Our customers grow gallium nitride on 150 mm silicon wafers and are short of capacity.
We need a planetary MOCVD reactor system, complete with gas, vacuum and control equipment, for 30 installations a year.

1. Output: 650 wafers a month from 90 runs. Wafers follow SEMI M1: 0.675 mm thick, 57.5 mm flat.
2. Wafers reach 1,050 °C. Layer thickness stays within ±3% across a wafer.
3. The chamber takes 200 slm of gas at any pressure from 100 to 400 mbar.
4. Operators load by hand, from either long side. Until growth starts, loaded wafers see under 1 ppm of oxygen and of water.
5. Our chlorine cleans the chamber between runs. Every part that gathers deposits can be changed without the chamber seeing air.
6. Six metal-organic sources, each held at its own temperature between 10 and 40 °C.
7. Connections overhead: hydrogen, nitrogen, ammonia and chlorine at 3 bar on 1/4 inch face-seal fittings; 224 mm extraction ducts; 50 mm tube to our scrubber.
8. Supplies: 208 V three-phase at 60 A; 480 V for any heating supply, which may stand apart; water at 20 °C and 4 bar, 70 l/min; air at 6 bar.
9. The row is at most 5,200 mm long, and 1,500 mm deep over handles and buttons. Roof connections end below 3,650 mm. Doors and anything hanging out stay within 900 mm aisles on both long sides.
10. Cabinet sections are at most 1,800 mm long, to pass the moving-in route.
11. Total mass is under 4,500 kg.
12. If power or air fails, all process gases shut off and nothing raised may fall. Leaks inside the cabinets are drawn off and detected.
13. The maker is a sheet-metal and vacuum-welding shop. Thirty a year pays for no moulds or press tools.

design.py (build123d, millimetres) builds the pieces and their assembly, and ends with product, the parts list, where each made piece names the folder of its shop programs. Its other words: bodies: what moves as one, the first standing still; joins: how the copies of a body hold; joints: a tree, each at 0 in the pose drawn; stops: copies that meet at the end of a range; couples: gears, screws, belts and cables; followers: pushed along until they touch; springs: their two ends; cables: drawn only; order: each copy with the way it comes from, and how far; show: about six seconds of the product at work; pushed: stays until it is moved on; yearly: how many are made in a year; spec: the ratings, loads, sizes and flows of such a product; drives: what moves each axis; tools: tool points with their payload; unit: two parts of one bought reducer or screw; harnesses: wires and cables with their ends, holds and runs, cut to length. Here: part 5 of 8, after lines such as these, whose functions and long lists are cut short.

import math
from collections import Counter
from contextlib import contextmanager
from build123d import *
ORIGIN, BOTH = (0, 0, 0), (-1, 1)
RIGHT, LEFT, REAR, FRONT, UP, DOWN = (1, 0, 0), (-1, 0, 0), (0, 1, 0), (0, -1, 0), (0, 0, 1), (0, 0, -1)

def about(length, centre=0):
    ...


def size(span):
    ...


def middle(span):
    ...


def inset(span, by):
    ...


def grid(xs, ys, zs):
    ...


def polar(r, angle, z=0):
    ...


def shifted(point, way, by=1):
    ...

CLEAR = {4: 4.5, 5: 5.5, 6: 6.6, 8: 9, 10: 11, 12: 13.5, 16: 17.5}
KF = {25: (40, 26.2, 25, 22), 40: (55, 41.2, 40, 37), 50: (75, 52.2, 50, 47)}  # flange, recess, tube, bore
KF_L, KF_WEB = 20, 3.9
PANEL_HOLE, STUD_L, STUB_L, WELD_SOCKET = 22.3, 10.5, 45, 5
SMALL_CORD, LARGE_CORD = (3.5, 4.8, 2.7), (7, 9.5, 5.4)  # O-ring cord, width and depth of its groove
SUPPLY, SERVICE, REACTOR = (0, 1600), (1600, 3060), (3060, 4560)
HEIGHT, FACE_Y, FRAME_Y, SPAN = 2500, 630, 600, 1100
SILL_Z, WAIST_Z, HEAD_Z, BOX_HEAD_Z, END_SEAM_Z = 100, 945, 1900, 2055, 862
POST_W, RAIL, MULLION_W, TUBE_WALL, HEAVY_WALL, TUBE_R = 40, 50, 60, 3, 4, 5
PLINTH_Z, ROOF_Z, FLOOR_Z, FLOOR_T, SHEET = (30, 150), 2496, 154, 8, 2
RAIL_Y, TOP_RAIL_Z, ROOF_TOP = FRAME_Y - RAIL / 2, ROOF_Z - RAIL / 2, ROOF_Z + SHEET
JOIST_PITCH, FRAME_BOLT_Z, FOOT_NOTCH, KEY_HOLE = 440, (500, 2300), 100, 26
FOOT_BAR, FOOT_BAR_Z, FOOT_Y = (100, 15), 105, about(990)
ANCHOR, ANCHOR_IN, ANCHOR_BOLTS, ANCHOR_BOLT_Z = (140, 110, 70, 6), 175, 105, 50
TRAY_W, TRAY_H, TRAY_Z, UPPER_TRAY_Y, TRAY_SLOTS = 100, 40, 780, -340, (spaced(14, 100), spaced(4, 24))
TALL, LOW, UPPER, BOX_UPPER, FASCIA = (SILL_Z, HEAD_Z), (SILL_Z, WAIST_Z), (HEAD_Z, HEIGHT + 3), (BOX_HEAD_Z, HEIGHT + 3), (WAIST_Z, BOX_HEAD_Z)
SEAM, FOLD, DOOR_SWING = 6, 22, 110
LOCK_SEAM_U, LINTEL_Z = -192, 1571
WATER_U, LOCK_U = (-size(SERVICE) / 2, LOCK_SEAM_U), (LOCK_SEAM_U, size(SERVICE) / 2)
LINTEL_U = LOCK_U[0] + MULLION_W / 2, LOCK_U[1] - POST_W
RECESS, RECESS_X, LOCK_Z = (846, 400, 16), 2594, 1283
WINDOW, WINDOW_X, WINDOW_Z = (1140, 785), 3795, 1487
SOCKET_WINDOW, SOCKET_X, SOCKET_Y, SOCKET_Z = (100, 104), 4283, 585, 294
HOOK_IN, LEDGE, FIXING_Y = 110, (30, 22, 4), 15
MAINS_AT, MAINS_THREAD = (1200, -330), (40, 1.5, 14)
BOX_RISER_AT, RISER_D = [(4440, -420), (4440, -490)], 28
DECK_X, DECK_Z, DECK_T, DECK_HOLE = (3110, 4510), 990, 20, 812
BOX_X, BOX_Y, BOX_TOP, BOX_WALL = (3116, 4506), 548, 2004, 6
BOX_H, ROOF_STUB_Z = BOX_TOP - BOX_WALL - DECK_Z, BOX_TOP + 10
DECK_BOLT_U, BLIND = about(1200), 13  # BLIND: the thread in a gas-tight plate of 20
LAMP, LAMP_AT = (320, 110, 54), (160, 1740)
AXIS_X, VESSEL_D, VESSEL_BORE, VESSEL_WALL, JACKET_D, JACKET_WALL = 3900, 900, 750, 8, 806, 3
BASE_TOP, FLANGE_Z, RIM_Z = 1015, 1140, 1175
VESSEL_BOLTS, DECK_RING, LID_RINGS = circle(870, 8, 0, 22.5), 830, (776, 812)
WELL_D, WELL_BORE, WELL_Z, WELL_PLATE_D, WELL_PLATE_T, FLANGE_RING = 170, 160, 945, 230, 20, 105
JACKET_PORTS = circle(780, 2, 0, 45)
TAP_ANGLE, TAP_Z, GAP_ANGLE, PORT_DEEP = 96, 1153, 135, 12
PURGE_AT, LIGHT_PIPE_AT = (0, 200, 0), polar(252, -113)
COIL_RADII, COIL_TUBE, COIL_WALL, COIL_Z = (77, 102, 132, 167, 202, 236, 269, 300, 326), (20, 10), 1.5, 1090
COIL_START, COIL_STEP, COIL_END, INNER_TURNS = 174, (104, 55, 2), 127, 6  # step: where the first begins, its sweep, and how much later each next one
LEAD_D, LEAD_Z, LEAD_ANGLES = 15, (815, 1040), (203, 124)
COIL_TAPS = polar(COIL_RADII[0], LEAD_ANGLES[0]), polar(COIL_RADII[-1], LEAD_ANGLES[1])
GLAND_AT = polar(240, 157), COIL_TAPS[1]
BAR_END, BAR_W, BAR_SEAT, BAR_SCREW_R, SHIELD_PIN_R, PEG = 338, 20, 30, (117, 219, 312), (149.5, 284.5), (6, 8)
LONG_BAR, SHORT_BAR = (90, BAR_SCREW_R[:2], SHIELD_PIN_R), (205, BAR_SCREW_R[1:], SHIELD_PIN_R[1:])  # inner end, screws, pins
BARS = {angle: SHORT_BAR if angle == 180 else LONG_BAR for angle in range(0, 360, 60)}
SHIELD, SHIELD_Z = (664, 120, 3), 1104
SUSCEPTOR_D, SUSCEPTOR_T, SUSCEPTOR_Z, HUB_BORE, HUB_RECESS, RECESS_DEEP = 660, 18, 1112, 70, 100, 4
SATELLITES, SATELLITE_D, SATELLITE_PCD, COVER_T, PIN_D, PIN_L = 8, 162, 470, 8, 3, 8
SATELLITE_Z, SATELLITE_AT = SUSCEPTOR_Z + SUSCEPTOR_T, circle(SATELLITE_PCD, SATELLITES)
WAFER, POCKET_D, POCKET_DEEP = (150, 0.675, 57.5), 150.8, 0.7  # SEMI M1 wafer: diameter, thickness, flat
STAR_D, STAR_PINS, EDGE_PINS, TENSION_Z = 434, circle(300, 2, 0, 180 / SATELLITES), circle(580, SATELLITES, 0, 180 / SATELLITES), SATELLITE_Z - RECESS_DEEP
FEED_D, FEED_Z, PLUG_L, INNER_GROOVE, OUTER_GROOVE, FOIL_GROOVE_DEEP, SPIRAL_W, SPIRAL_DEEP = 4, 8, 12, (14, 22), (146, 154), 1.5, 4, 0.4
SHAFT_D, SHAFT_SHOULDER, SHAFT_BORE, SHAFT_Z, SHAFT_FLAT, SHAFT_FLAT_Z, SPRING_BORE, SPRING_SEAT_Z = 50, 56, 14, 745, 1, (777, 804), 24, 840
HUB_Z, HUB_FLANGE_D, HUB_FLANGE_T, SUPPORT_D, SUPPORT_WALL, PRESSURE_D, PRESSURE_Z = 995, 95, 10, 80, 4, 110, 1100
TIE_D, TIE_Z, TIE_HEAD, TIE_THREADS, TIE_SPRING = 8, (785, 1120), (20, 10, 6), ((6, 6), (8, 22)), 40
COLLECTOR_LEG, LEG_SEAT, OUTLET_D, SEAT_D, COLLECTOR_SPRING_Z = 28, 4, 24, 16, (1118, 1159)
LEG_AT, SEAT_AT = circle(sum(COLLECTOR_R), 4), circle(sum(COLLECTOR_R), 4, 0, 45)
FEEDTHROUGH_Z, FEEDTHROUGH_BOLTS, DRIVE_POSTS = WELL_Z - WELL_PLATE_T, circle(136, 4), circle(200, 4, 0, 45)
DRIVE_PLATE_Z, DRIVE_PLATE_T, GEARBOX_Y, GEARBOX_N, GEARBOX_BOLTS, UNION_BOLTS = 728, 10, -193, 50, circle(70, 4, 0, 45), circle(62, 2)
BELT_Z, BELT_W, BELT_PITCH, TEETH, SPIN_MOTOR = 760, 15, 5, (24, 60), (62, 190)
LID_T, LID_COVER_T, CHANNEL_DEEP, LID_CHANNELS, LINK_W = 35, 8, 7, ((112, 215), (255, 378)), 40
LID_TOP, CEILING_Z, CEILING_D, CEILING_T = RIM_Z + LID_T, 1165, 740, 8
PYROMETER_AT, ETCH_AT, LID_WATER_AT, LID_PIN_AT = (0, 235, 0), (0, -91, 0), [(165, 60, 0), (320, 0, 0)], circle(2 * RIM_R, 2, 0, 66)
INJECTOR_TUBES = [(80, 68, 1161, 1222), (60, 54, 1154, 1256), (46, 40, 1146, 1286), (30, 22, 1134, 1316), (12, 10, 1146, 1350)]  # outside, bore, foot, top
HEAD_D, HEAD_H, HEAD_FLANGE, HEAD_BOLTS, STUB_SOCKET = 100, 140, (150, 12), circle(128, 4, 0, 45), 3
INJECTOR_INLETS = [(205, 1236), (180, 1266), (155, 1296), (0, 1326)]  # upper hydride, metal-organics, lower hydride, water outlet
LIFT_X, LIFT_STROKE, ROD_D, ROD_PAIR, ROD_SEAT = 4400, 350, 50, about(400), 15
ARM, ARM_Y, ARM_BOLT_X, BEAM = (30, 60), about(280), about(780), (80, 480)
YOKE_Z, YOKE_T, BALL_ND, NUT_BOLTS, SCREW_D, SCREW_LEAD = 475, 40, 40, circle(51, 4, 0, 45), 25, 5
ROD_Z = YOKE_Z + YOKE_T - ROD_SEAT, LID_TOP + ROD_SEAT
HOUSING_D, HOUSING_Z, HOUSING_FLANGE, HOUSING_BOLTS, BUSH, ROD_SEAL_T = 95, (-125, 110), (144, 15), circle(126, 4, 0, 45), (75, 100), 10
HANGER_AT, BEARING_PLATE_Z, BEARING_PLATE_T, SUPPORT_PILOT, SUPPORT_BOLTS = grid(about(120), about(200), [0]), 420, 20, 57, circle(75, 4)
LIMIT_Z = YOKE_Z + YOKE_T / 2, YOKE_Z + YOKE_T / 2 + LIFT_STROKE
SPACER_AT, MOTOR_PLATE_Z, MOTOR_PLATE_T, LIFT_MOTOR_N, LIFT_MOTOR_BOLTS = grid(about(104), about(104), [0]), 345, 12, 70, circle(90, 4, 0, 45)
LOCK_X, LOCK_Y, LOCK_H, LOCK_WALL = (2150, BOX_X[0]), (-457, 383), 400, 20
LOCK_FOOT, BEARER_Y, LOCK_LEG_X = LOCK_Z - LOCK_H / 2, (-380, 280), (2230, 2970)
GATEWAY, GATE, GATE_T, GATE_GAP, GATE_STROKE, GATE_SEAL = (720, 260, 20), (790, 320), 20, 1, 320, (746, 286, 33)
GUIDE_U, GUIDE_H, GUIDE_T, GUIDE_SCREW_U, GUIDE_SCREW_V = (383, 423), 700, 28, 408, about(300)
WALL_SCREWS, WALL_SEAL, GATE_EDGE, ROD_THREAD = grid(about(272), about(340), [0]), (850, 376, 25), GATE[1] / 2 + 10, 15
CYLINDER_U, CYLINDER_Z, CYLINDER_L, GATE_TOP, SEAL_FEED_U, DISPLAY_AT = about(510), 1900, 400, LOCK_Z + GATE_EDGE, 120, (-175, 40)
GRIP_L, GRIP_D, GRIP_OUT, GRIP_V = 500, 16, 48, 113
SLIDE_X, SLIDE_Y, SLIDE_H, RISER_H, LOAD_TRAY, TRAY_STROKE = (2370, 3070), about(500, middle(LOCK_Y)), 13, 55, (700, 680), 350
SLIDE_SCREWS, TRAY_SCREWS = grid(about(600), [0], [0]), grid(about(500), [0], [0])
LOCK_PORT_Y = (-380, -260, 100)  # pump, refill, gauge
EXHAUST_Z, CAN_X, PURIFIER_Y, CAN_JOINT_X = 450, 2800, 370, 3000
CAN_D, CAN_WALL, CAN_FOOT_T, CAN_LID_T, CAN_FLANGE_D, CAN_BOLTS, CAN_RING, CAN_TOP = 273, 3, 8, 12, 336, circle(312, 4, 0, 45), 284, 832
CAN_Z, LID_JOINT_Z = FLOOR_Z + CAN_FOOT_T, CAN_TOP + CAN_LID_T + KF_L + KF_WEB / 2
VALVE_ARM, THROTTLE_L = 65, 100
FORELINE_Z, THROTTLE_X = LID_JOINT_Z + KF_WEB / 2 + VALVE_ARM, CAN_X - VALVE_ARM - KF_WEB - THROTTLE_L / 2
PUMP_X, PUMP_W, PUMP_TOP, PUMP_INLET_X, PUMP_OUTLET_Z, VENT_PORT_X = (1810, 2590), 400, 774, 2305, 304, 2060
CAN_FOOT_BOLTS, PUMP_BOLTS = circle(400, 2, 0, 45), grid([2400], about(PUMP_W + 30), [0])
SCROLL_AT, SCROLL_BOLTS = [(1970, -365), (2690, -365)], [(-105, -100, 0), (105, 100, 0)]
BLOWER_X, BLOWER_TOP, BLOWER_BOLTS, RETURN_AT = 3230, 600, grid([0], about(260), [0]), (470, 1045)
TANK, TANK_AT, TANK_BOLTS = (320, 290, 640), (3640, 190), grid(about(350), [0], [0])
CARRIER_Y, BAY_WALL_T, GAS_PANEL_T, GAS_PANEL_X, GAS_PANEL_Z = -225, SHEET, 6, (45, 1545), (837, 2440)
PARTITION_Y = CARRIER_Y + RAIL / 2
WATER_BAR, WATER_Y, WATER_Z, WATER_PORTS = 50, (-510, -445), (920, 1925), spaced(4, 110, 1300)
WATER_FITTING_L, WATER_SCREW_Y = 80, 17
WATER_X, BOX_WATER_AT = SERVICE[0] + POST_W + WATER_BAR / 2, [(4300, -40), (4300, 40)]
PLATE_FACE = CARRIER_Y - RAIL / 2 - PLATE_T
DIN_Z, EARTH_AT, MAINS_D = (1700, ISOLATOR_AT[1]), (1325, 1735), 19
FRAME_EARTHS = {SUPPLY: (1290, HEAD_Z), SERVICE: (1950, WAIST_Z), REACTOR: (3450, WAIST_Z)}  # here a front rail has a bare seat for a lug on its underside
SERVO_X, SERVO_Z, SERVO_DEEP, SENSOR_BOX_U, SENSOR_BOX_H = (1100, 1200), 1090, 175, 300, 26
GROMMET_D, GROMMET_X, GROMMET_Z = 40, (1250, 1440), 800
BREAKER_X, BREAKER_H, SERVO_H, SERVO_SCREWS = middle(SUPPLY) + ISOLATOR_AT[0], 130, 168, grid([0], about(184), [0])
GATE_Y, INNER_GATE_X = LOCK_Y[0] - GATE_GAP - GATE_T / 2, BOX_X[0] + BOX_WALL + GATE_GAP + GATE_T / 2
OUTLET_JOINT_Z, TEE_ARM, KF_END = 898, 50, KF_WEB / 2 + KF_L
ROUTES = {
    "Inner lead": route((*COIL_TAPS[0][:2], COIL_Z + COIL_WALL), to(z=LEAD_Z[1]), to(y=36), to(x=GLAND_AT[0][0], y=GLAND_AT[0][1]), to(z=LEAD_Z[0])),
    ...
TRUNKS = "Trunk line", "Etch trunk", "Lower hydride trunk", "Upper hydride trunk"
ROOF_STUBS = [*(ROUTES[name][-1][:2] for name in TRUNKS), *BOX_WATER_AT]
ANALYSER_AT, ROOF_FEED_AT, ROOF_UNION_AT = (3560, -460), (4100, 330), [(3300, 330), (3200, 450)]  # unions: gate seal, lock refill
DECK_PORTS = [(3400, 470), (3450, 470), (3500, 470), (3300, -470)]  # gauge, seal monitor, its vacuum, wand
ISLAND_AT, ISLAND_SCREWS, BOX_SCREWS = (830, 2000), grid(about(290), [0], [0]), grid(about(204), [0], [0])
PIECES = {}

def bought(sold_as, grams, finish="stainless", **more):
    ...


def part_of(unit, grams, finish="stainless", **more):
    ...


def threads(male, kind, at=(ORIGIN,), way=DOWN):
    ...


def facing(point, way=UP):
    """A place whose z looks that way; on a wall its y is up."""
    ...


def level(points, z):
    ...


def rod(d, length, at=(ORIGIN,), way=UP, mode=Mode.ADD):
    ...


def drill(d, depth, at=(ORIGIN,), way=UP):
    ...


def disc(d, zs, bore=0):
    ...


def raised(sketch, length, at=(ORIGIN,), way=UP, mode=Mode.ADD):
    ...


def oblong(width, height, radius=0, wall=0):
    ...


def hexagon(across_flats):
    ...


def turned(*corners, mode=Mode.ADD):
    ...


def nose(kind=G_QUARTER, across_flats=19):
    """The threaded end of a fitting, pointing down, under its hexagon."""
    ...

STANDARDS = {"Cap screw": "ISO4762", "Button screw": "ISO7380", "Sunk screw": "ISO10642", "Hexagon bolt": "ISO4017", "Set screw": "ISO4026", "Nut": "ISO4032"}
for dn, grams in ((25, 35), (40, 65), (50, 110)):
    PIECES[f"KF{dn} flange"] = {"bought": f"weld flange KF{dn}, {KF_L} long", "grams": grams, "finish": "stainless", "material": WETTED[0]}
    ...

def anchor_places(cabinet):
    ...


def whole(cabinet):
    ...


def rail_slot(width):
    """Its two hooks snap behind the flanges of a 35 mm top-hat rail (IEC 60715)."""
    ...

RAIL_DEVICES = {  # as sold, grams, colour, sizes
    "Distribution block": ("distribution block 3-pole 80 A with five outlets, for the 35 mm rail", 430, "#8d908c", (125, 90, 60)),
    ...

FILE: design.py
PIECES.update({name: {"bought": sold_as, "grams": grams, "finish": f"{colour} plastic", "material": "PA6"} for name, (sold_as, grams, colour, _) in RAIL_DEVICES.items()})


@bought("main breaker 3-pole 50 A 25 kA for the 35 mm rail, with rotary drive and shaft", 1500, "#55595c plastic", material="PA6")
def make_main_breaker():
    with BuildPart() as p:
        raised(oblong(90, BREAKER_H, 3), 108, [(0, 0, 2)])
        rail_slot(90)
        drill(16.1, 30, [(0, 0, 80)])
    return p.part


@part_of("Main breaker", 150, "zinc steel")
def make_breaker_shaft():
    with BuildPart() as p:
        disc(16, (80, 120))
        raised(oblong(12, 6), FACE_Y + PLATE_FACE - 142, [(0, 0, 120)])
    return p.part


def servo_drive(width, depth):
    with BuildPart() as p:
        raised(oblong(width, SERVO_H, 2), depth)
        raised(oblong(width, 200, 2), 4)
        drill(CLEAR[5], 4, SERVO_SCREWS)
    return p.part


@bought("servo amplifier 1 kW, 230 V, 7.6 A, with safe torque off", 1500, "#26282b plastic")
def make_lift_drive():
    return servo_drive(80, SERVO_DEEP)


@bought("servo amplifier 0.4 kW, 230 V, 2.8 A, with safe torque off", 1000, "#26282b plastic")
def make_spin_drive():
    return servo_drive(66, SERVO_DEEP)


@bought("field bus box with safe inputs, 13 sockets M12, 24 V 2 A a socket", 420, "#26282b plastic")
def make_sensor_box():
    with BuildPart() as p:
        raised(oblong(220, 30, 5), 3)
        raised(oblong(186, 46, 5), SENSOR_BOX_H)
        drill(CLEAR[5], 3, BOX_SCREWS)
    return p.part


@bought("rubber grommet for a 40 hole", 12, "black rubber", material="rubber EPDM")
def make_grommet():
    r = GROMMET_D / 2
    with BuildPart() as p:
        turned((r - 3, -2), (r + 0.8, -2), (r + 0.8, 0), (r, 0), (r, SHEET), (r + 4, SHEET), (r + 4, SHEET + 2), (r - 3, SHEET + 2))
    return p.part


@bought("cable gland M40 x 1.5", 110, "brass", threads=threads(True, MAINS_THREAD))
def make_mains_gland():
    with BuildPart() as p:
        nose(MAINS_THREAD, 46)
        rod(42, 32)
        drill(MAINS_D, 60, [(0, 0, -20)])
    return p.part


@bought("lock nut M40 x 1.5", 25, "brass", threads=threads(False, (*MAINS_THREAD[:2], 6), way=UP))
def make_gland_nut():
    with BuildPart() as p:
        raised(hexagon(46), 6)
        drill(MAINS_THREAD[0], 6)
    return p.part


# ======== Where each copy stands, what holds it, and how it comes in

PLACES, BODIES, JOINS, JOINTS, STOPS, SPRINGS = {}, {"frame": []}, [], [], [], []
step_lists, open_bodies = [[]], ["frame"]


def in_product(v):
    x, y, z = v
    return [round(-y, 4) + 0, round(x, 4) + 0, round(z, 4) + 0]


def along(way):
    return lambda length=3000: shifted(ORIGIN, way, length)


right, left, rear, front, up, down = map(along, (RIGHT, LEFT, REAR, FRONT, UP, DOWN))


def normal(place):
    return tuple(place.z_axis.direction)


def placed(name, places):
    """Adds copies to the open body, and gives their names."""
    known = PLACES.setdefault(name, [])
    new = [place if isinstance(place, Location) else Pos(*place) for place in (places if isinstance(places, list) else [places])]
    names = [f"{name}-{len(known) + k + 1}" for k in range(len(new))]
    known += new
    BODIES.setdefault(open_bodies[-1], []).extend(names)
    return names


def put(names, moves, **more):
    step_lists[-1].append({"put": names, **({"path": [in_product(move) for move in moves]} if moves else {}), **more})


def join(names, **joins):
    for kind, others in joins.items():
        JOINS.extend([name, other, kind] for name in names for other in (others if isinstance(others, list) else [others]))


def fit(name, places, *moves, how=None, **joins):
    """One step of the assembly. The moves lead from the place outward; joins name what the copies are welded, glued or pressed to."""
    names = placed(name, places)
    put(names, moves, **how or {})
    join(names, **joins)
    return names if isinstance(places, list) else names[0]


def fit_unit(name, place, parts, *moves, **joins):
    """A bought unit in one step; parts gives its other pieces as (piece, body or None, places or None)."""
    names = placed(name, place)
    join(names, **joins)
    for part, carrier, places in parts:
        with body(carrier or open_bodies[-1]):
            names += placed(part, places or place)
    put(names, moves)
    return names


def screws(kind, d, length, places, *onward):
    """Screws that point the same way; each backs out along its axis before it moves on. Those of drives and pumps get thread locker."""
    size_name = f"M{d}x{length}" if kind != "Nut" else f"M{d}"
    PIECES[f"{kind} {size_name}"] = {"bought": f"{STANDARDS[kind]} {size_name}"}
    return fit(f"{kind} {size_name}", places, along(normal(places[0]))(length + 3), *onward)


def at(place, points, z=0, way=UP):
    return [place * facing((x, y, z), way) for x, y, *_ in points]


@contextmanager
def body(name):
    open_bodies.append(name)
    yield
    open_bodies.pop()


@contextmanager
def group(name, *moves, **more):
    step_lists.append([])
    yield
    steps = step_lists.pop()
    step_lists[-1].append({"group": name, "steps": steps})
    put([f"@{name}"], moves, **more)


def joint(name, kind, point, axis, limits=None, on="frame", **more):
    JOINTS.append({"name": name, "type": kind, "on": on, "moves": name, "at": in_product(point), "axis": in_product(axis), **({"range": list(limits)} if limits else {}), **more})


def stop(name, value, *pair):
    STOPS.append({"joint": name, "at": value, "between": list(pair)})


def fit_line(name, *moves, **joins):
    return fit(name, ROUTES[name][0], *moves, **joins)


def kf_clamp(dn, place, flanges, *onward):
    """The halves part along the place's y, and then move on."""
    for half_place in (place, place * Rot(0, 0, 180)):
        fit(f"KF{dn} half clamp", half_place, along(tuple(half_place.y_axis.direction))(KF[dn][0] / 2 + 14), *onward, clamp=list(flanges))


# ---- Frames


def side_of(cabinet, side):
    """The front (-1) or rear (1) of a cabinet, as one faces it."""
    return Pos(middle(cabinet), 0) * Rot(0, 0, 90 + 90 * side)


def hung_panels(cabinet, side):
    """Piece, seams to left and right, seams below and above; from the top down."""
    if cabinet == REACTOR:
        return [("Reactor upper panel", whole(cabinet), BOX_UPPER), ("Front fascia" if side < 0 else "Rear fascia", whole(cabinet), FASCIA)]
    at_lock = [("Sight panel", LOCK_U, (LINTEL_Z, HEAD_Z)), ("Recess panel", LOCK_U, (WAIST_Z, LINTEL_Z))]
    return [(f"{CABINETS[cabinet]} upper panel", whole(cabinet), UPPER)] + at_lock * (cabinet == SERVICE and side < 0)


CABINETS = {REACTOR: "Reactor", SERVICE: "Service", SUPPLY: "Supply"}
CROSS_RAIL_Z = {SUPPLY: (END_SEAM_Z, HEAD_Z), SERVICE: (WAIST_Z, HEAD_Z), REACTOR: (WAIST_Z, BOX_HEAD_Z)}


def weld_side(cabinet, side, sill):
    """Posts, rails and mullions of one long side; gives its posts by their x."""
    name, frame, out = CABINETS[cabinet], side_of(cabinet, side), along((0, side, 0))
    lock_side, low = cabinet == SERVICE and side < 0, cabinet == REACTOR or (cabinet == SERVICE and side < 0)

    def on_rail(u, z):
        return frame * Pos(u, -RAIL_Y, z)

    def post(u, at_end):
        return fit(f"{name} end post" if at_end else "Post", on_rail(u, PLINTH_Z[1]) * Rot(0, 0, 180 * (u < 0 and not at_end)), up(), weld=sill)

    posts = {x: post(side * (middle(cabinet) - x), edge in (0, REACTOR[1])) for edge, x in zip(cabinet, inset(cabinet, POST_W / 2))}
    ends = list(posts.values())
    rails = {z: fit(f"{name} rail", on_rail(0, z), out(100), weld=ends) for z in (CROSS_RAIL_Z[cabinet] if low else [HEAD_Z])}
    rails[UPPER[1]] = fit(f"{name} top rail", on_rail(0, TOP_RAIL_Z), out(100), weld=ends)
    stile = fit("Low mullion" if low else "Tall mullion", on_rail(0, PLINTH_Z[1]), out(100), weld=[sill, rails[min(rails)]])
    if lock_side:
        jamb = fit("Water mullion", on_rail(LOCK_SEAM_U, WAIST_Z + RAIL / 2), out(100), weld=[rails[WAIST_Z], rails[HEAD_Z]])
        rails[LINTEL_Z] = fit("Lintel", on_rail(middle(LINTEL_U), LINTEL_Z), out(100), weld=[jamb, ends[1]])
        fit("Gate shield", SHIELD_PLACE, out(100), weld=[rails[LINTEL_Z], rails[HEAD_Z]])
        fit("Cylinder bracket", [(RECESS_X + u, GATE_Y, CYLINDER_Z) for u in CYLINDER_U], rear(), weld=rails[HEAD_Z])
    if low and side < 0:
        fit("Cable tray", (middle(cabinet), (TRAY_W - SPAN) / 2, TRAY_Z), rear(), weld=[*ends, stile])
    if cabinet == REACTOR:
        fit("Socket plate", frame * Pos(side * (middle(cabinet) - SOCKET_X), -SOCKET_Y, SOCKET_Z), out(100), weld=sill)
    for _, us, (low_seam, top_seam) in hung_panels(cabinet, side):
        fit("Panel hook", [frame * Pos(u, -FRAME_Y, top_seam - SEAM / 2 - SHEET) for u in inset(us, HOOK_IN)], out(50), weld=rails[top_seam])
        fit("Panel ledge", frame * Pos(middle(us), -FRAME_Y, low_seam + SEAM / 2 + SHEET), out(50), weld=rails[low_seam])
    return posts


SHIELD_PLACE = facing((middle(SERVICE) + middle(LINTEL_U), -SPAN / 2 - 8, (LINTEL_Z + HEAD_Z) / 2), FRONT)


def earth_seat(cabinet):
    x, z = FRAME_EARTHS[cabinet]
    return x, -RAIL_Y, z - RAIL / 2


def weld_frame(cabinet):
    name, ends, joist_z = CABINETS[cabinet], inset(cabinet, POST_W / 2), FLOOR_Z - FLOOR_T - RAIL / 2
    sills = [fit(f"{name} plinth", side_of(cabinet, -1) * Pos(0, -RAIL_Y, middle(PLINTH_Z)))]
    joists = [fit("End plinth", (x, 0, PLINTH_Z[0]), up(), weld=sills) if x < POST_W else fit("Cross rail", (x, 0, joist_z), up(), weld=sills) for x in (*ends, *about(JOIST_PITCH, middle(cabinet)))]
    sills.append(fit(f"{name} plinth", side_of(cabinet, 1) * Pos(0, -RAIL_Y, middle(PLINTH_Z)), rear(100), weld=joists))
    feet = inset(cabinet, POST_W + FOOT_BAR[0] / 2)
    for x, joist in zip(feet, joists):
        fit("Foot bar", (x, 0, FOOT_BAR_Z), down(200), weld=[joist, *sills])
    fit(f"{name} floor", (middle(cabinet), 0, FLOOR_Z - FLOOR_T), up(), weld=joists)
    posts, rails = [weld_side(cabinet, side, sill) for side, sill in zip(BOTH, sills)], {}
    for edge, x, out, turn in zip(cabinet, ends, (left, right), (0, 180)):
        for z in (*CROSS_RAIL_Z[cabinet], TOP_RAIL_Z):
            piece = "End rail" if edge in (0, REACTOR[1]) else "Hose rail" if (cabinet, turn) == (SERVICE, 0) and z < TOP_RAIL_Z else "Cross rail"
            rails.setdefault(z, []).append(fit(piece, Pos(x, 0, z) * Rot(0, 0, turn), out(100), weld=[side[x] for side in posts]))
    if cabinet == SUPPLY:
        for z in CROSS_RAIL_Z[cabinet]:
            fit("Carrier rail", (middle(cabinet), CARRIER_Y, z), up(), weld=rails[z])
        fit("Bay wall", (SUPPLY[1] - POST_W - BAY_WALL_T, 0, FLOOR_Z), up(), weld=[pair[1] for pair in rails.values()])
        fit("Partition", (middle(SUPPLY), PARTITION_Y, FLOOR_Z), up(), weld=["Supply floor-1", "Bay wall-1"])
    if cabinet == SERVICE:
        fit("Lock bearer", grid([middle(cabinet)], BEARER_Y, [WAIST_Z]), up(), weld=rails[WAIST_Z])
    if cabinet != SUPPLY:
        head = CROSS_RAIL_Z[cabinet][1]
        fit("Cable tray", (middle(cabinet), UPPER_TRAY_Y, head + RAIL / 2), up(50), left(), weld=rails[head])
    screws("Button screw", 6, 10, [facing(earth_seat(cabinet), DOWN)], front())
    fit("Levelling foot", grid(feet, FOOT_Y, [0]), down(150))
    for u in anchor_places(cabinet):
        place = side_of(cabinet, 1) * Pos(u, -FRAME_Y)
        fit("Anchor bracket", place, rear(100))
        screws("Hexagon bolt", 8, 16, [place * facing((x, -ANCHOR[3], ANCHOR_BOLT_Z), FRONT) for x in about(ANCHOR_BOLTS)])


def bolt_frames(x):
    for side in BOTH:
        screws("Cap screw", 10, 20, [facing((x - TUBE_WALL, side * RAIL_Y, z), LEFT) for z in FRAME_BOLT_Z], left(POST_W), rear(side * 300))
        screws("Nut", 10, 12, [facing((x + TUBE_WALL, side * RAIL_Y, z), RIGHT) for z in FRAME_BOLT_Z], right(POST_W), rear(side * 300))


def sensor_box_place(cabinet, z):
    return facing((middle(cabinet) + SENSOR_BOX_U, -SPAN / 2, z), REAR)


def fit_sensor_box(cabinet, z):
    place = sensor_box_place(cabinet, z)
    fit("Sensor box", place, rear(5), up())
    screws("Button screw", 5, 10, at(place, BOX_SCREWS, 3), up())


# ---- Glovebox and reactor


def on_axis(z=0, turn=0):
    return Pos(AXIS_X, 0, z) * Rot(0, 0, turn)


def by_window(lift):
    return up(lift), front()


def window_place(side):
    return facing((WINDOW_X, side * BOX_Y, WINDOW_Z), rear(side))


LAMP_PLACE = facing((BOX_X[0], *LAMP_AT), RIGHT)


def fit_glovebox():
    """Each fitting and lamp screw that passes a wall has a bonded sealing washer, which is left undrawn"""
    with group("glovebox", front(1300)):
        deck = fit("Deck", on_axis(DECK_Z))
        ends = [fit(name, facing((x, 0, DECK_Z), RIGHT), up(), weld=deck) for name, x in (("Lock wall", BOX_X[0]), ("End wall", BOX_X[1] - BOX_WALL))]
        fit("Box filter", facing((BOX_X[0] + BOX_WALL, *RETURN_AT), RIGHT), up(), weld=ends[0])
        sides = [fit(name, window_place(side), up(), weld=[deck, *ends]) for name, side in zip(("Front wall", "Rear wall"), BOTH)]
        top = fit("Box roof", (middle(BOX_X), 0, BOX_TOP - BOX_WALL), up(100), weld=ends + sides)
        for x, y in ROOF_STUBS:
            fit("Face seal stub", facing((x, y, ROOF_STUB_Z), DOWN), down(200), front(), weld=top)
    for side in BOTH:
        screws("Cap screw", 8, 30, [side_of(REACTOR, side) * Pos(u, -RAIL_Y, DECK_Z) for u in DECK_BOLT_U], rear(side * 300))
    fit_unit("Box lamp", LAMP_PLACE, [("Lamp glass", None, None)], left(200))
    screws("Button screw", 5, 10, at(LAMP_PLACE, grid(about(LAMP[0] + 30), [0], [0]), -4, DOWN), left(200))
    fit("Box analyser", (*ANALYSER_AT, BOX_TOP), up())
    fit("Signal feedthrough", (*ROOF_FEED_AT, BOX_TOP), up())
    fit("Signal feedthrough", level(DECK_PORTS[:2], DECK_Z), *by_window(200))
    fit("Wall union", (*DECK_PORTS[2], DECK_Z), *by_window(200))
    fit("Wall union", level(ROOF_UNION_AT, BOX_TOP), up())
    for x, y in BOX_RISER_AT:
        valve = fit("Box valve", (x, y, BOX_TOP), up())
        fit("Box riser", (x, y, BOX_TOP + 130), up(), weld=valve)


def flange_port(angle):
    return on_axis() * facing(polar(VESSEL_D / 2, angle, TAP_Z), polar(1, angle))


def fit_vessel():
    fit("Deck ring", on_axis(DECK_Z), *by_window(200))
    with group("vessel", *by_window(215)):
        base = fit("Vessel base", on_axis(DECK_Z))
        fit("Standpipe", on_axis(BASE_TOP - WELD_SOCKET) * Pos(JACKET_PORTS[0]), up(200), weld=base)
        wall = fit("Vessel wall", on_axis(BASE_TOP), up(200), weld=base)
        jacket = fit("Water jacket", on_axis(BASE_TOP), up(200), weld=base)
        fit("Vessel flange", on_axis(FLANGE_Z), up(200), weld=[wall, jacket])  # the inner seam is ground flush, as the collector stands 1 from it
        well = fit("Well", on_axis(WELL_Z), down(200), weld=base)
        fit("Well plate", on_axis(FEEDTHROUGH_Z), down(200), weld=well)
        for place in at(on_axis(), LEG_AT[1::2], OUTLET_JOINT_Z):
            stub = fit("Outlet stub", place * Pos(0, 0, KF_END), down(200), weld=base)
            fit("KF40 flange", place * Pos(0, 0, KF_WEB / 2), down(200), weld=stub)
        fit("Face seal stub", at(on_axis(), JACKET_PORTS, DECK_Z + WELD_SOCKET, DOWN), down(200), weld=base)
        fit("Lead gland", at(on_axis(), GLAND_AT, DECK_Z, DOWN), down(200))
        fit("Light pipe", at(on_axis(), [LIGHT_PIPE_AT], DECK_Z, DOWN), down(250))
        for name, angle in (("Chamber gauge", TAP_ANGLE), ("Seal monitor", GAP_ANGLE)):
            fit(name, flange_port(angle), polar(200, angle))
        bars, outer_pins = [], []
        for angle, (_, screw_r, pin_r) in BARS.items():
            place = on_axis(BASE_TOP, angle)
            bars.append(fit("Coil bar" if BARS[angle] == LONG_BAR else "Short coil bar", place, up(200)))
            screws("Cap screw", 6, 40, at(place, grid(screw_r, [0], [0]), BAR_SEAT), up(200))
            outer_pins += fit("Shield pin", at(place, grid(pin_r, [0], [0]), COIL_Z - BASE_TOP), up(200), glue=bars[-1])[-1:]  # ceramic cement
    for x, y, _ in VESSEL_BOLTS:
        screws("Hexagon bolt", 10, 35, [on_axis(BASE_TOP) * Pos(x, y)], (x / 14, y / 14, 0), (y / 8, -x / 8, 0), *by_window(200))
    fit_line("Purge line", down(200), left(), weld="Vessel base-1")
    tank = Pos(*TANK_AT, FLOOR_Z)
    fit("Tank unit", tank, left())
    screws("Hexagon bolt", 8, 12, at(tank, TANK_BOLTS, 4), front(300), left())
    with group("coil", *by_window(370)):
        lengths = [fit("Inner coil", on_axis(COIL_Z))]
        lengths.append(fit("Outer coil", on_axis(COIL_Z), up(50), solder=lengths[0]))  # these joints are silver-brazed by torch
        for length, r, angle, way in zip(lengths, (COIL_RADII[0], COIL_RADII[-1]), (COIL_START, COIL_END), (-90, 90)):
            fit("Coil plug", on_axis(COIL_Z) * facing(polar(r, angle, COIL_TUBE[1] / 2), polar(1, angle + way)), up(50), solder=length)
        fit("Inner lead", on_axis() * Pos(ROUTES["Inner lead"][0]), down(50), solder=lengths[0])
        fit("Outer lead", on_axis(LEAD_Z[0]) * Pos(COIL_TAPS[1]), down(300), solder=lengths[1])
        fit("Coil peg", at(on_axis(COIL_Z), [polar(r, a) for r, a in zip(COIL_RADII[3:5], (0, 240))]), down(300), solder=lengths[0])
    join(lengths, rests=bars)
    fit("Coil shield", on_axis(SHIELD_Z), *by_window(100), rests=outer_pins)
    legs = fit("Collector leg", at(on_axis(), LEG_AT, BASE_TOP - 2 * LEG_SEAT), *by_window(200), rests=base)
    fit("Collector", on_axis(SUSCEPTOR_Z), *by_window(100), rests=legs)
    seats = at(on_axis(), SEAT_AT, COLLECTOR_SPRING_Z[0])
    for name, seat in zip(fit("Collector spring", seats, *by_window(100)), seats):
        SPRINGS.append({"copy": name, "from": ["frame", in_product(seat.position)], "to": ["collector cover", in_product(shifted(seat.position, UP, size(COLLECTOR_SPRING_Z)))]})
    with body("collector cover"):
        fit("Collector cover", on_axis(CEILING_Z), *by_window(100))
    joint("collector cover", "slide", (AXIS_X, 0, CEILING_Z), UP, (0, 4), lifts_off=True, after={"lid": LIFT_STROKE})  # at 4 the springs just carry it
    for name in ("Inner lid ring", "Outer lid ring"):
        fit(name, on_axis(RIM_Z - LARGE_CORD[2]), *by_window(100), rests="Vessel flange-1")


def fit_susceptor():
    fit("Flange ring", on_axis(FEEDTHROUGH_Z), down(60), right())
    fit_unit("Feedthrough", on_axis(FEEDTHROUGH_Z), [("Feedthrough rotor", "susceptor", None)], down(60), right())
    screws("Cap screw", 8, 25, at(on_axis(), FEEDTHROUGH_BOLTS, FEEDTHROUGH_Z - 15, DOWN), down(150), right())
    with body("susceptor"):
        with group("spindle", *by_window(440)):
            fit("Hub flange", on_axis(HUB_Z), up(50), weld=fit("Shaft", on_axis(SHAFT_Z)))
        screws("Set screw", 6, 16, [on_axis() * facing((40, 0, SHAFT_FLAT_Z[1]), RIGHT)], right())
        fit("Large pulley", on_axis(BELT_Z), down(60), right())
        screws("Set screw", 6, 8, [on_axis() * facing((32, 0, SHAFT_FLAT_Z[0]), RIGHT)], right())
        fit("Support tube", on_axis(HUB_Z), *by_window(200))
        fit("Pressure plate", on_axis(PRESSURE_Z), *by_window(100))
        with group("plugged susceptor", *by_window(100)):
            plate = fit("Susceptor", on_axis(SUSCEPTOR_Z))
            for a in range(0, 360, 360 // SATELLITES):
                fit("Feed plug", on_axis(SUSCEPTOR_Z) * facing(polar(SUSCEPTOR_D / 2 - 0.5, a, FEED_Z), polar(-1, a)), polar(200, a), glue=plate)  # graphite cement
            fit("Satellite pin", at(on_axis(SATELLITE_Z), SATELLITE_AT + STAR_PINS + EDGE_PINS), up(50), rests=plate)
        fit("Tension plate", on_axis(TENSION_Z), *by_window(100), rests=plate)  # the tie spring draws it down with 130 N
        with group("tie", *by_window(400)):
            fit("Tie rod", on_axis(TIE_Z[1]))
            fit("Tie head", on_axis(TIE_Z[1]), up(20))
        fit("Tie spring", on_axis(SPRING_SEAT_Z - TIE_SPRING), down(120), right())
        fit("Tie nut", on_axis(SPRING_SEAT_Z - TIE_SPRING), down(120), right())
        fit("Star cover", on_axis(SATELLITE_Z), *by_window(100), rests=plate)
        fit("Edge cover", [on_axis(SATELLITE_Z, a) for a in range(0, 360, 360 // SATELLITES)], *by_window(100), rests=plate)
    joint("susceptor", "hinge", (AXIS_X, 0, FEEDTHROUGH_Z - 60), UP)
    for k, place in enumerate(at(on_axis(SATELLITE_Z), SATELLITE_AT)):
        with body(name := f"satellite {k + 1}"):
            carrier = fit("Satellite", place, *by_window(100))
            fit("Wafer", place * Pos(0, 0, COVER_T - POCKET_DEEP) * Rot(0, 0, 360 * k / SATELLITES), *by_window(100), rests=carrier)
        joint(name, "hinge", shifted(place.position, UP, 2), UP, on="susceptor", lifts_off=True, holds_by="load")
    fit("Drive post", at(on_axis(), DRIVE_POSTS, DRIVE_PLATE_Z + DRIVE_PLATE_T), down(250), right())
    with group("susceptor drive", down(60), right()):
        motor = on_axis(DRIVE_PLATE_Z) * Pos(0, GEARBOX_Y)
        fit("Drive plate", on_axis(DRIVE_PLATE_Z))
        fit_unit("Spin gearmotor", motor, [("Gearmotor shaft", "gearbox output", None)], down(100))
        screws("Cap screw", 5, 16, at(motor, GEARBOX_BOLTS, -6, DOWN), down(250))
        with body("gearbox output"):
            fit("Small pulley", (AXIS_X, GEARBOX_Y, BELT_Z), up(60))
            screws("Set screw", 6, 8, [facing((AXIS_X + 16, GEARBOX_Y, BELT_Z - 14), RIGHT)], right(200))
    joint("gearbox output", "hinge", motor.position, UP)
    screws("Cap screw", 10, 30, at(on_axis(), DRIVE_POSTS, DRIVE_PLATE_Z, DOWN), right())
    fit("Belt", on_axis(BELT_Z), how={"in_place": "wound"})  # endless: slipped over the pulleys, and tensioned by the play of the drive plate on its screws
    union, _ = fit_unit("Rotary union", on_axis(SHAFT_Z), [("Union rotor", "susceptor", None)], down(60), right())
    screws("Cap screw", 5, 16, at(on_axis(), UNION_BOLTS, DRIVE_PLATE_Z - 6, DOWN), down(80), right())
    fit_line("Satellite line", right(), weld=union)  # welded to the gland of a face seal, whose nut frees the rotary union


def fit_exhaust_line():
    joints = at(on_axis(), LEG_AT[1::2], OUTLET_JOINT_Z)
    fit("KF40 ring", joints, down(30), right())
    with group("exhaust line", down(10), right()):
        tee, flanges = fit("Exhaust tee", on_axis(EXHAUST_Z)), []
        for turn, place in zip((0, 180), joints):
            leg = fit("Exhaust leg", on_axis(0, turn) * Pos(ROUTES["Exhaust leg"][0]), up(600), weld=tee)
            flanges.append(fit("KF40 flange", place * facing((0, 0, -KF_WEB / 2), DOWN), up(50), weld=leg))
        pipe = fit("Exhaust pipe", facing((CAN_JOINT_X + KF_END, 0, EXHAUST_Z), RIGHT), left(50), weld=tee)
        outlet = fit("KF40 flange", facing((CAN_JOINT_X + KF_WEB / 2, 0, EXHAUST_Z), RIGHT), left(50), weld=pipe)
    for k, (place, flange) in enumerate(zip(joints, flanges)):
        kf_clamp(40, place, (flange, f"KF40 flange-{k + 1}"), down(30), right())
    foot = Pos(BLOWER_X, PURIFIER_Y)
    blower = fit("Blower", foot * Pos(0, 0, FLOOR_Z), left())
    screws("Hexagon bolt", 8, 12, at(foot, BLOWER_BOLTS, FLOOR_Z + 4), left())
    fit("KF40 ring", foot * Pos(0, 0, BLOWER_TOP + KF_WEB / 2), up(50), left())
    flange = fit("KF40 flange", foot * Pos(0, 0, BLOWER_TOP + KF_WEB), up(50), left())
    kf_clamp(40, foot * Pos(0, 0, BLOWER_TOP + KF_WEB / 2), (blower, flange), left())
    pipe = fit("Suction pipe", foot * Pos(0, 0, BLOWER_TOP + KF_WEB + KF_L), up(500), right(100), front(), weld=[flange, "Deck-1"])
    fit("Box filter", foot * Pos(0, 0, DECK_Z), up(200), right(100), front(), weld=pipe)
    return outlet, blower


def on_lift(z, y=0):
    return Pos(LIFT_X, y, z)


def fit_lift():
    plate_top = BEARING_PLATE_Z + BEARING_PLATE_T
    fit("Hanger", at(on_lift(plate_top), HANGER_AT), down(80), right())
    for z in LIMIT_Z[::-1]:
        fit("Limit sensor", on_lift(z) * Pos(HANGER_AT[0]) * Rot(0, 0, 90), down(z - BEARING_PLATE_Z), right(), clamp="Hanger-1")
    with group("lift drive", rear(370), right(25), rear()):
        fit("Bearing plate", on_lift(BEARING_PLATE_Z))
        fit_unit("Screw support", on_lift(plate_top), [("Ball screw", "lift screw", None), ("Ball nut", "lid", on_lift(YOKE_Z))], up(100))
        screws("Button screw", 6, 25, at(on_lift(plate_top), SUPPORT_BOLTS, 10), up(600))
        with body("lid"):
            fit("Yoke", on_lift(YOKE_Z), up(600))
            screws("Cap screw", 6, 50, at(on_lift(YOKE_Z), NUT_BOLTS, YOKE_T), up(600))
        with body("lift screw"):
            fit("Coupling", on_lift(MOTOR_PLATE_Z + 13.5), down(100), press=["Ball screw-1", "Lift motor shaft-1"])  # keys carry the torque, and its own slit hubs clamp the shafts
        fit("Motor spacer", at(on_lift(MOTOR_PLATE_Z), SPACER_AT, MOTOR_PLATE_T), down(100))
        fit("Motor plate", on_lift(MOTOR_PLATE_Z), down(100))
        screws("Cap screw", 8, 90, at(on_lift(MOTOR_PLATE_Z), SPACER_AT, 0, DOWN))
        fit_unit("Lift motor", on_lift(MOTOR_PLATE_Z), [("Lift motor shaft", "lift screw", None)], down(100))
        screws("Cap screw", 6, 16, at(on_lift(MOTOR_PLATE_Z), LIFT_MOTOR_BOLTS, -6, DOWN), down(200))
    screws("Cap screw", 10, 35, at(on_lift(BEARING_PLATE_Z), HANGER_AT, 0, DOWN), right())
    for side, y in zip(BOTH, ROD_PAIR):
        out = rear(side * 260), left(130), rear(side * 1500)
        fit("Flange ring", on_lift(DECK_Z - SMALL_CORD[2], y), up(250), *out)
        with group(f"lift guide {side + 2}", up(330), *out):
            housing = fit("Lift housing", on_lift(DECK_Z, y))
            fit("Ball bush", on_lift(DECK_Z + HOUSING_Z[0], y), down(120), glue=housing)  # retaining compound
            fit("Ball bush", on_lift(DECK_Z + HOUSING_Z[1] - ROD_SEAL_T - BUSH[1], y), up(120), glue=housing)
            fit("Rod seal", on_lift(DECK_Z + HOUSING_Z[1] - ROD_SEAL_T, y), up(120), press=housing)
        screws("Cap screw", 8, 25, at(on_lift(DECK_Z, y), HOUSING_BOLTS, HOUSING_FLANGE[1]), up(250), *out)
        with body("lid"):
            fit("Lift rod", on_lift(ROD_Z[0], y), up(620), *out)
            screws("Cap screw", 16, 50, at(on_lift(YOKE_Z, y), [ORIGIN], 0, DOWN), right())
    joint("lid", "slide", (LIFT_X, 0, DECK_Z), UP, (0, LIFT_STROKE))
    joint("lift screw", "hinge", (LIFT_X, 0, BEARING_PLATE_Z), UP)
    stop("lid", 0, "Lid-1", "Vessel flange-1")
    stop("lid", LIFT_STROKE, "Yoke-1", housing)


HEAD_STUBS = [on_axis() * facing(polar(HEAD_D / 2 - STUB_SOCKET, angle, z), polar(1, angle)) for angle, z in INJECTOR_INLETS] + [on_axis(LID_TOP + HEAD_H)]
LID_STUBS = at(on_axis(LID_TOP), [ETCH_AT]) + at(on_axis(LID_TOP - WELD_SOCKET), LID_WATER_AT)


def fit_lid():
    with body("lid"):
        with group("lid", up(100), left(150), front()):
            lid = fit("Lid", on_axis(RIM_Z))
            cover = fit("Lid cover", on_axis(LID_TOP - LID_COVER_T), up(50), weld=lid)
            fit("Face seal stub", LID_STUBS[0], up(50), weld=lid)
            fit("Face seal stub", LID_STUBS[1:], up(50), weld=cover)
            fit("Lid pin", at(on_axis(RIM_Z), LID_PIN_AT), down(50), press=lid)
            fit("Flange ring", on_axis(LID_TOP), up(100))
            with group("injector", up(200)):
                head = fit("Injector head", on_axis(LID_TOP))
                for name, (_, _, foot, _) in zip(("Injector sleeve", "Upper divider", "Lower divider", "Injector core", "Water lance"), INJECTOR_TUBES):
                    fit(name, on_axis(foot), up(250) if name == "Water lance" else down(250), braze=head)
                for place in HEAD_STUBS:
                    fit("Face seal stub", place, along(normal(place))(100), weld=head)
            screws("Cap screw", 8, 25, at(on_axis(LID_TOP), HEAD_BOLTS, HEAD_FLANGE[1]), up(250))
            bayonet = {"turn": {"at": in_product((AXIS_X, 0, CEILING_Z)), "axis": UP, "angle": 60}}
            fit("Ceiling", on_axis(CEILING_Z), down(60), how=bayonet, rests="Injector sleeve-1")
            with group("lid carrier", up(250)):
                beam = fit("Crosshead", on_lift(LID_TOP + ARM[1]) * Rot(0, 180, 0))
                fit("Lid arm", grid([AXIS_X], ARM_Y, [LID_TOP]), left(100), weld=beam)
            screws("Cap screw", 12, 80, at(on_axis(LID_TOP), grid(ARM_BOLT_X, ARM_Y, [0]), ARM[1]), up(200))
            fit("Pyrometer", on_axis(LID_TOP - LID_COVER_T) * Pos(PYROMETER_AT), up(250))
        screws("Cap screw", 16, 70, [on_lift(LID_TOP + ARM[1], y) for y in ROD_PAIR], up(150), left(150), front())
    holder = fit("Wand valve", (*DECK_PORTS[3], DECK_Z), *by_window(200))
    fit("Wand", (*DECK_PORTS[3], DECK_Z + 40), *by_window(200), rests=holder)


# ---- Pumps, filter, purifier and load lock


def fit_can(y, cartridge):
    """Gives the flanges of its side and its lid."""
    foot = Pos(CAN_X, y)
    with group(f"{cartridge} can", up(10), right()):
        plate = fit("Can foot", foot * Pos(0, 0, FLOOR_Z))
        shell = fit("Can shell", foot * Pos(0, 0, CAN_Z), up(50), weld=plate)
        fit("Can flange", foot * Pos(0, 0, CAN_TOP - CAN_LID_T), up(50), weld=shell)
        stub = fit("Can stub", facing((CAN_JOINT_X - KF_END, y, EXHAUST_Z), LEFT), right(100), weld=shell)
        inlet = fit("KF40 flange", facing((CAN_JOINT_X - KF_WEB / 2, y, EXHAUST_Z), LEFT), right(50), weld=stub)
        fit(f"{cartridge} cartridge", foot * Pos(0, 0, CAN_Z), up(700), rests=plate)
        fit("Can ring", foot * Pos(0, 0, CAN_TOP), up(50))
        with group(f"{cartridge} lid", up(50)):
            outlet = fit("KF40 flange", facing((CAN_X, y, LID_JOINT_Z - KF_WEB / 2), DOWN), up(50), weld=fit("Can lid", foot * Pos(0, 0, CAN_TOP)))
        screws("Cap screw", 8, 25, at(foot, CAN_BOLTS, CAN_TOP + CAN_LID_T), up(50))
        fit("KF40 ring", foot * Pos(0, 0, LID_JOINT_Z), up(50))
    screws("Hexagon bolt", 8, 16, at(foot, CAN_FOOT_BOLTS, CAN_Z), up())
    fit("KF40 ring", facing((CAN_JOINT_X, y, EXHAUST_Z), RIGHT), right(200))
    return inlet, outlet

def fit_pumps():
    """Gives the flanges that the reactor cabinet's pipes meet."""
    (filter_in, filter_out), (purifier_in, purifier_out) = fit_can(0, "Filter"), fit_can(PURIFIER_Y, "Purifier")
    valve = fit("Angle valve", (CAN_X, 0, LID_JOINT_Z + KF_WEB / 2), up())
    kf_clamp(40, Pos(CAN_X, 0, LID_JOINT_Z), (valve, filter_out), left())
    after, before = (facing((x, 0, FORELINE_Z), RIGHT) for x in about(THROTTLE_L + KF_WEB, THROTTLE_X))
    fit("KF40 ring", before, left(20), up())
    throttle, _ = fit_unit("Throttle valve", (THROTTLE_X, 0, FORELINE_Z), [("Throttle flap", "throttle", None)], left(20), up())
    joint("throttle", "hinge", (THROTTLE_X, 0, FORELINE_Z), UP, (0, 90))
    kf_clamp(40, before * Rot(0, 0, 90), (valve, throttle), up())
    fit("KF40 ring", after, left(20), up())
    inlet = Pos(PUMP_INLET_X, 0, PUMP_TOP + KF_WEB / 2)
    with group("process pump", left(30), up()):
        pump = fit("Process pump", (middle(PUMP_X), 0, FLOOR_Z))
        fit("KF40 ring", inlet, up(50))
        with group("foreline", up(50)):
            line = fit_line("Foreline")
            ends = [fit("KF40 flange", inlet * Pos(0, 0, KF_WEB / 2), down(50), weld=line), fit("KF40 flange", after * facing((0, 0, -KF_WEB / 2), DOWN), right(50), weld=line)]
        kf_clamp(40, inlet, (pump, ends[0]), left())
    kf_clamp(40, after * Rot(0, 0, 90), (throttle, ends[1]), up())
    screws("Hexagon bolt", 8, 12, at(Pos(), PUMP_BOLTS, FLOOR_Z + 4), up())
    for x, y in SCROLL_AT[::-1]:
        fit("Scroll pump", (x, y, FLOOR_Z), up(15), left())
        screws("Hexagon bolt", 8, 12, at(Pos(x, y), SCROLL_BOLTS, FLOOR_Z + 4), left())
    return filter_in, purifier_in, purifier_out


OUTER_GATEWAY, INNER_GATEWAY = facing((RECESS_X, LOCK_Y[0], LOCK_Z), FRONT), facing((BOX_X[0] + BOX_WALL, middle(LOCK_Y), LOCK_Z), RIGHT)


def fit_gate(name, gateway, *onward):
    out = along(normal(gateway))
    with body(name), group(name, out(160), *onward):
        gate = fit("Gate", gateway * Pos(0, 0, GATE_GAP))
        if gateway is OUTER_GATEWAY:
            grip = gateway * Pos(0, GRIP_V, GATE_GAP + GATE_T) * Rot(0, -90, 0)
            brackets = fit("Grip bracket", [grip * Pos(0, 0, u) for u in about(GRIP_L - 60)], out(100), weld=gate)
            fit("Grip bar", grip * Pos(GRIP_OUT, 0), right(800), weld=brackets)
        fit("Gate seal", gateway * Pos(0, 0, GATE_GAP), out(-50), glue=gate)
    fit("Gate guide", [gateway * Pos(s * GUIDE_SCREW_U, (GUIDE_H - LOCK_H) / 2) * Rot(0, 0, 90 - 90 * s) for s in BOTH], out(130), *onward)
    screws("Cap screw", 8, 40 if gateway is OUTER_GATEWAY else 45, at(gateway, grid(about(2 * GUIDE_SCREW_U), GUIDE_SCREW_V, [0]), GUIDE_T), out(80), *onward)
    joint(name, "slide", gateway.position, UP, (0, GATE_STROKE))


def fit_lock():
    x, y = middle(LOCK_X), middle(LOCK_Y)
    with group("load lock", left()):
        bottom = fit("Lock floor", (x, y, LOCK_FOOT))
        fit("Riser block", grid([middle(SLIDE_X)], SLIDE_Y, [LOCK_FOOT + LOCK_WALL]), up(100), weld=bottom)
        walls = [fit("Outer gate frame", OUTER_GATEWAY * Pos(0, 0, -LOCK_WALL), front(100), weld=bottom), fit("Lock back", facing((x, LOCK_Y[1], LOCK_Z), FRONT), rear(100), weld=bottom)]
        walls += [fit("Lock side", facing((LOCK_X[0], y, LOCK_Z), RIGHT), left(100), weld=[bottom, *walls]), fit("Inner gate frame", facing((LOCK_X[1] - LOCK_WALL, y, LOCK_Z), RIGHT), right(100), weld=[bottom, *walls])]
        top = fit("Lock roof", (x, y, LOCK_FOOT + LOCK_H - LOCK_WALL), up(100), weld=walls)
        fit("Lock rib", grid([x], about(280, y), [LOCK_FOOT + LOCK_H]), up(100), weld=top)
        fit("Lock rib", at(Pos(), grid([x], about(280, y), [0]), LOCK_FOOT, DOWN), down(100), weld=bottom)
        fit("Lock leg", grid(LOCK_LEG_X, BEARER_Y, [WAIST_Z + RAIL / 2]), down(100), weld=bottom)
        slides = [Pos(middle(SLIDE_X), side, LOCK_FOOT + LOCK_WALL + RISER_H) for side in SLIDE_Y]
        for place in slides:
            pair = fit_unit("Slide rail", place, [("Slide runner", "tray", None)], right(900))
            screws("Sunk screw", 5, 16, at(place, SLIDE_SCREWS, 4), up(20), right(900))
        with body("tray"):
            fit("Tray", (middle(SLIDE_X), y, LOCK_FOOT + LOCK_WALL + RISER_H + SLIDE_H), right(900))
            screws("Button screw", 5, 8, [p for place in slides for p in at(place, TRAY_SCREWS, SLIDE_H + SHEET)], right(900))
        fit_gate("outer gate", OUTER_GATEWAY)
        fit("Lock valve", [facing((LOCK_X[0], side, LOCK_Z), LEFT) for side in LOCK_PORT_Y[:2]], left(100))
        fit("Chamber gauge", facing((LOCK_X[0], LOCK_PORT_Y[2], LOCK_Z), LEFT), left(200))
        for name in ("Lock ring", "Wall ring"):
            fit(name, facing((LOCK_X[1], y, LOCK_Z), RIGHT), right(50))
    joint("tray", "slide", slides[0].position, RIGHT, (0, TRAY_STROKE), after={"inner gate": GATE_STROKE}, holds_by=pair)
    screws("Cap screw", 10, 20, at(Pos(), grid(LOCK_LEG_X, BEARER_Y, [0]), WAIST_Z + RAIL / 2 - TUBE_WALL, DOWN), down(RAIL), front(40), up(95), left())
    screws("Sunk screw", 5, 16, at(INNER_GATEWAY, WALL_SCREWS), right(120), up(20), front())
    fit_gate("inner gate", INNER_GATEWAY, up(20), rear())
    cylinders = [("outer gate", "Gate", (RECESS_X + u, GATE_Y, CYLINDER_Z)) for u in CYLINDER_U] + [("inner gate", "Inner", (INNER_GATE_X, y, BOX_TOP))]
    for name, kind, point in cylinders:
        fit_unit(f"{kind} cylinder", point, [(f"{kind} rod", name, None)], up())
    for name, kind, _ in cylinders[1:]:
        for value in (0, GATE_STROKE):
            stop(name, value, f"{kind} rod-1", f"{kind} cylinder-1")
    fit("Lock display", SHIELD_PLACE * Pos(*DISPLAY_AT, SHEET), front(200))
    fit("Ring nut", at(SHIELD_PLACE, [DISPLAY_AT], 0, DOWN), rear(30), up())


def water_port(k, circuit):
    """k: the supply (0) or return (1) manifold."""
    return facing((WATER_X + WATER_BAR / 2, WATER_Y[k], WATER_PORTS[circuit]), RIGHT)


def fit_service_lines():
    outlet = facing((PUMP_X[0] - KF_WEB / 2, 0, PUMP_OUTLET_Z), LEFT)
    fit("KF25 ring", outlet, left(300))
    with group("pump exhaust", left(10), up()):
        flange = fit("KF25 flange", outlet * Pos(0, 0, KF_WEB / 2), right(300), weld=fit_line("Pump exhaust"))
    kf_clamp(25, outlet * Rot(0, 0, 90), ("Process pump-1", flange), left())
    fit_line("Vent line", up(220), left(), weld="Process pump-1")  # welded to the gland of a union, whose nut frees the pump
    fit_line("Satellite drop", front(10), right(45), up(), weld="Satellite line-1")
    fit_line("Purge drop", rear(10), right(45), up(), weld="Purge line-1")
    for k, name in enumerate(TRUNKS):
        fit_line(name, up(200), left(), weld=f"Face seal stub-{k + 1}")
    for k, (y, fitting) in enumerate(zip(WATER_Y, ("Water valve", "Flow switch"))):
        with group(f"water manifold {k + 1}", up()):
            fit("Water riser", (WATER_X, y, WATER_Z[1]), up(50), weld=fit("Water manifold", (WATER_X, y, middle(WATER_Z))))
            fit(fitting, [water_port(k, circuit) for circuit in range(len(WATER_PORTS))], right(50))
        screws("Cap screw", 6, 60, [facing((WATER_X + WATER_BAR / 2, y + WATER_SCREW_Y, z), RIGHT) for z in (WAIST_Z, HEAD_Z)], right(100), up())
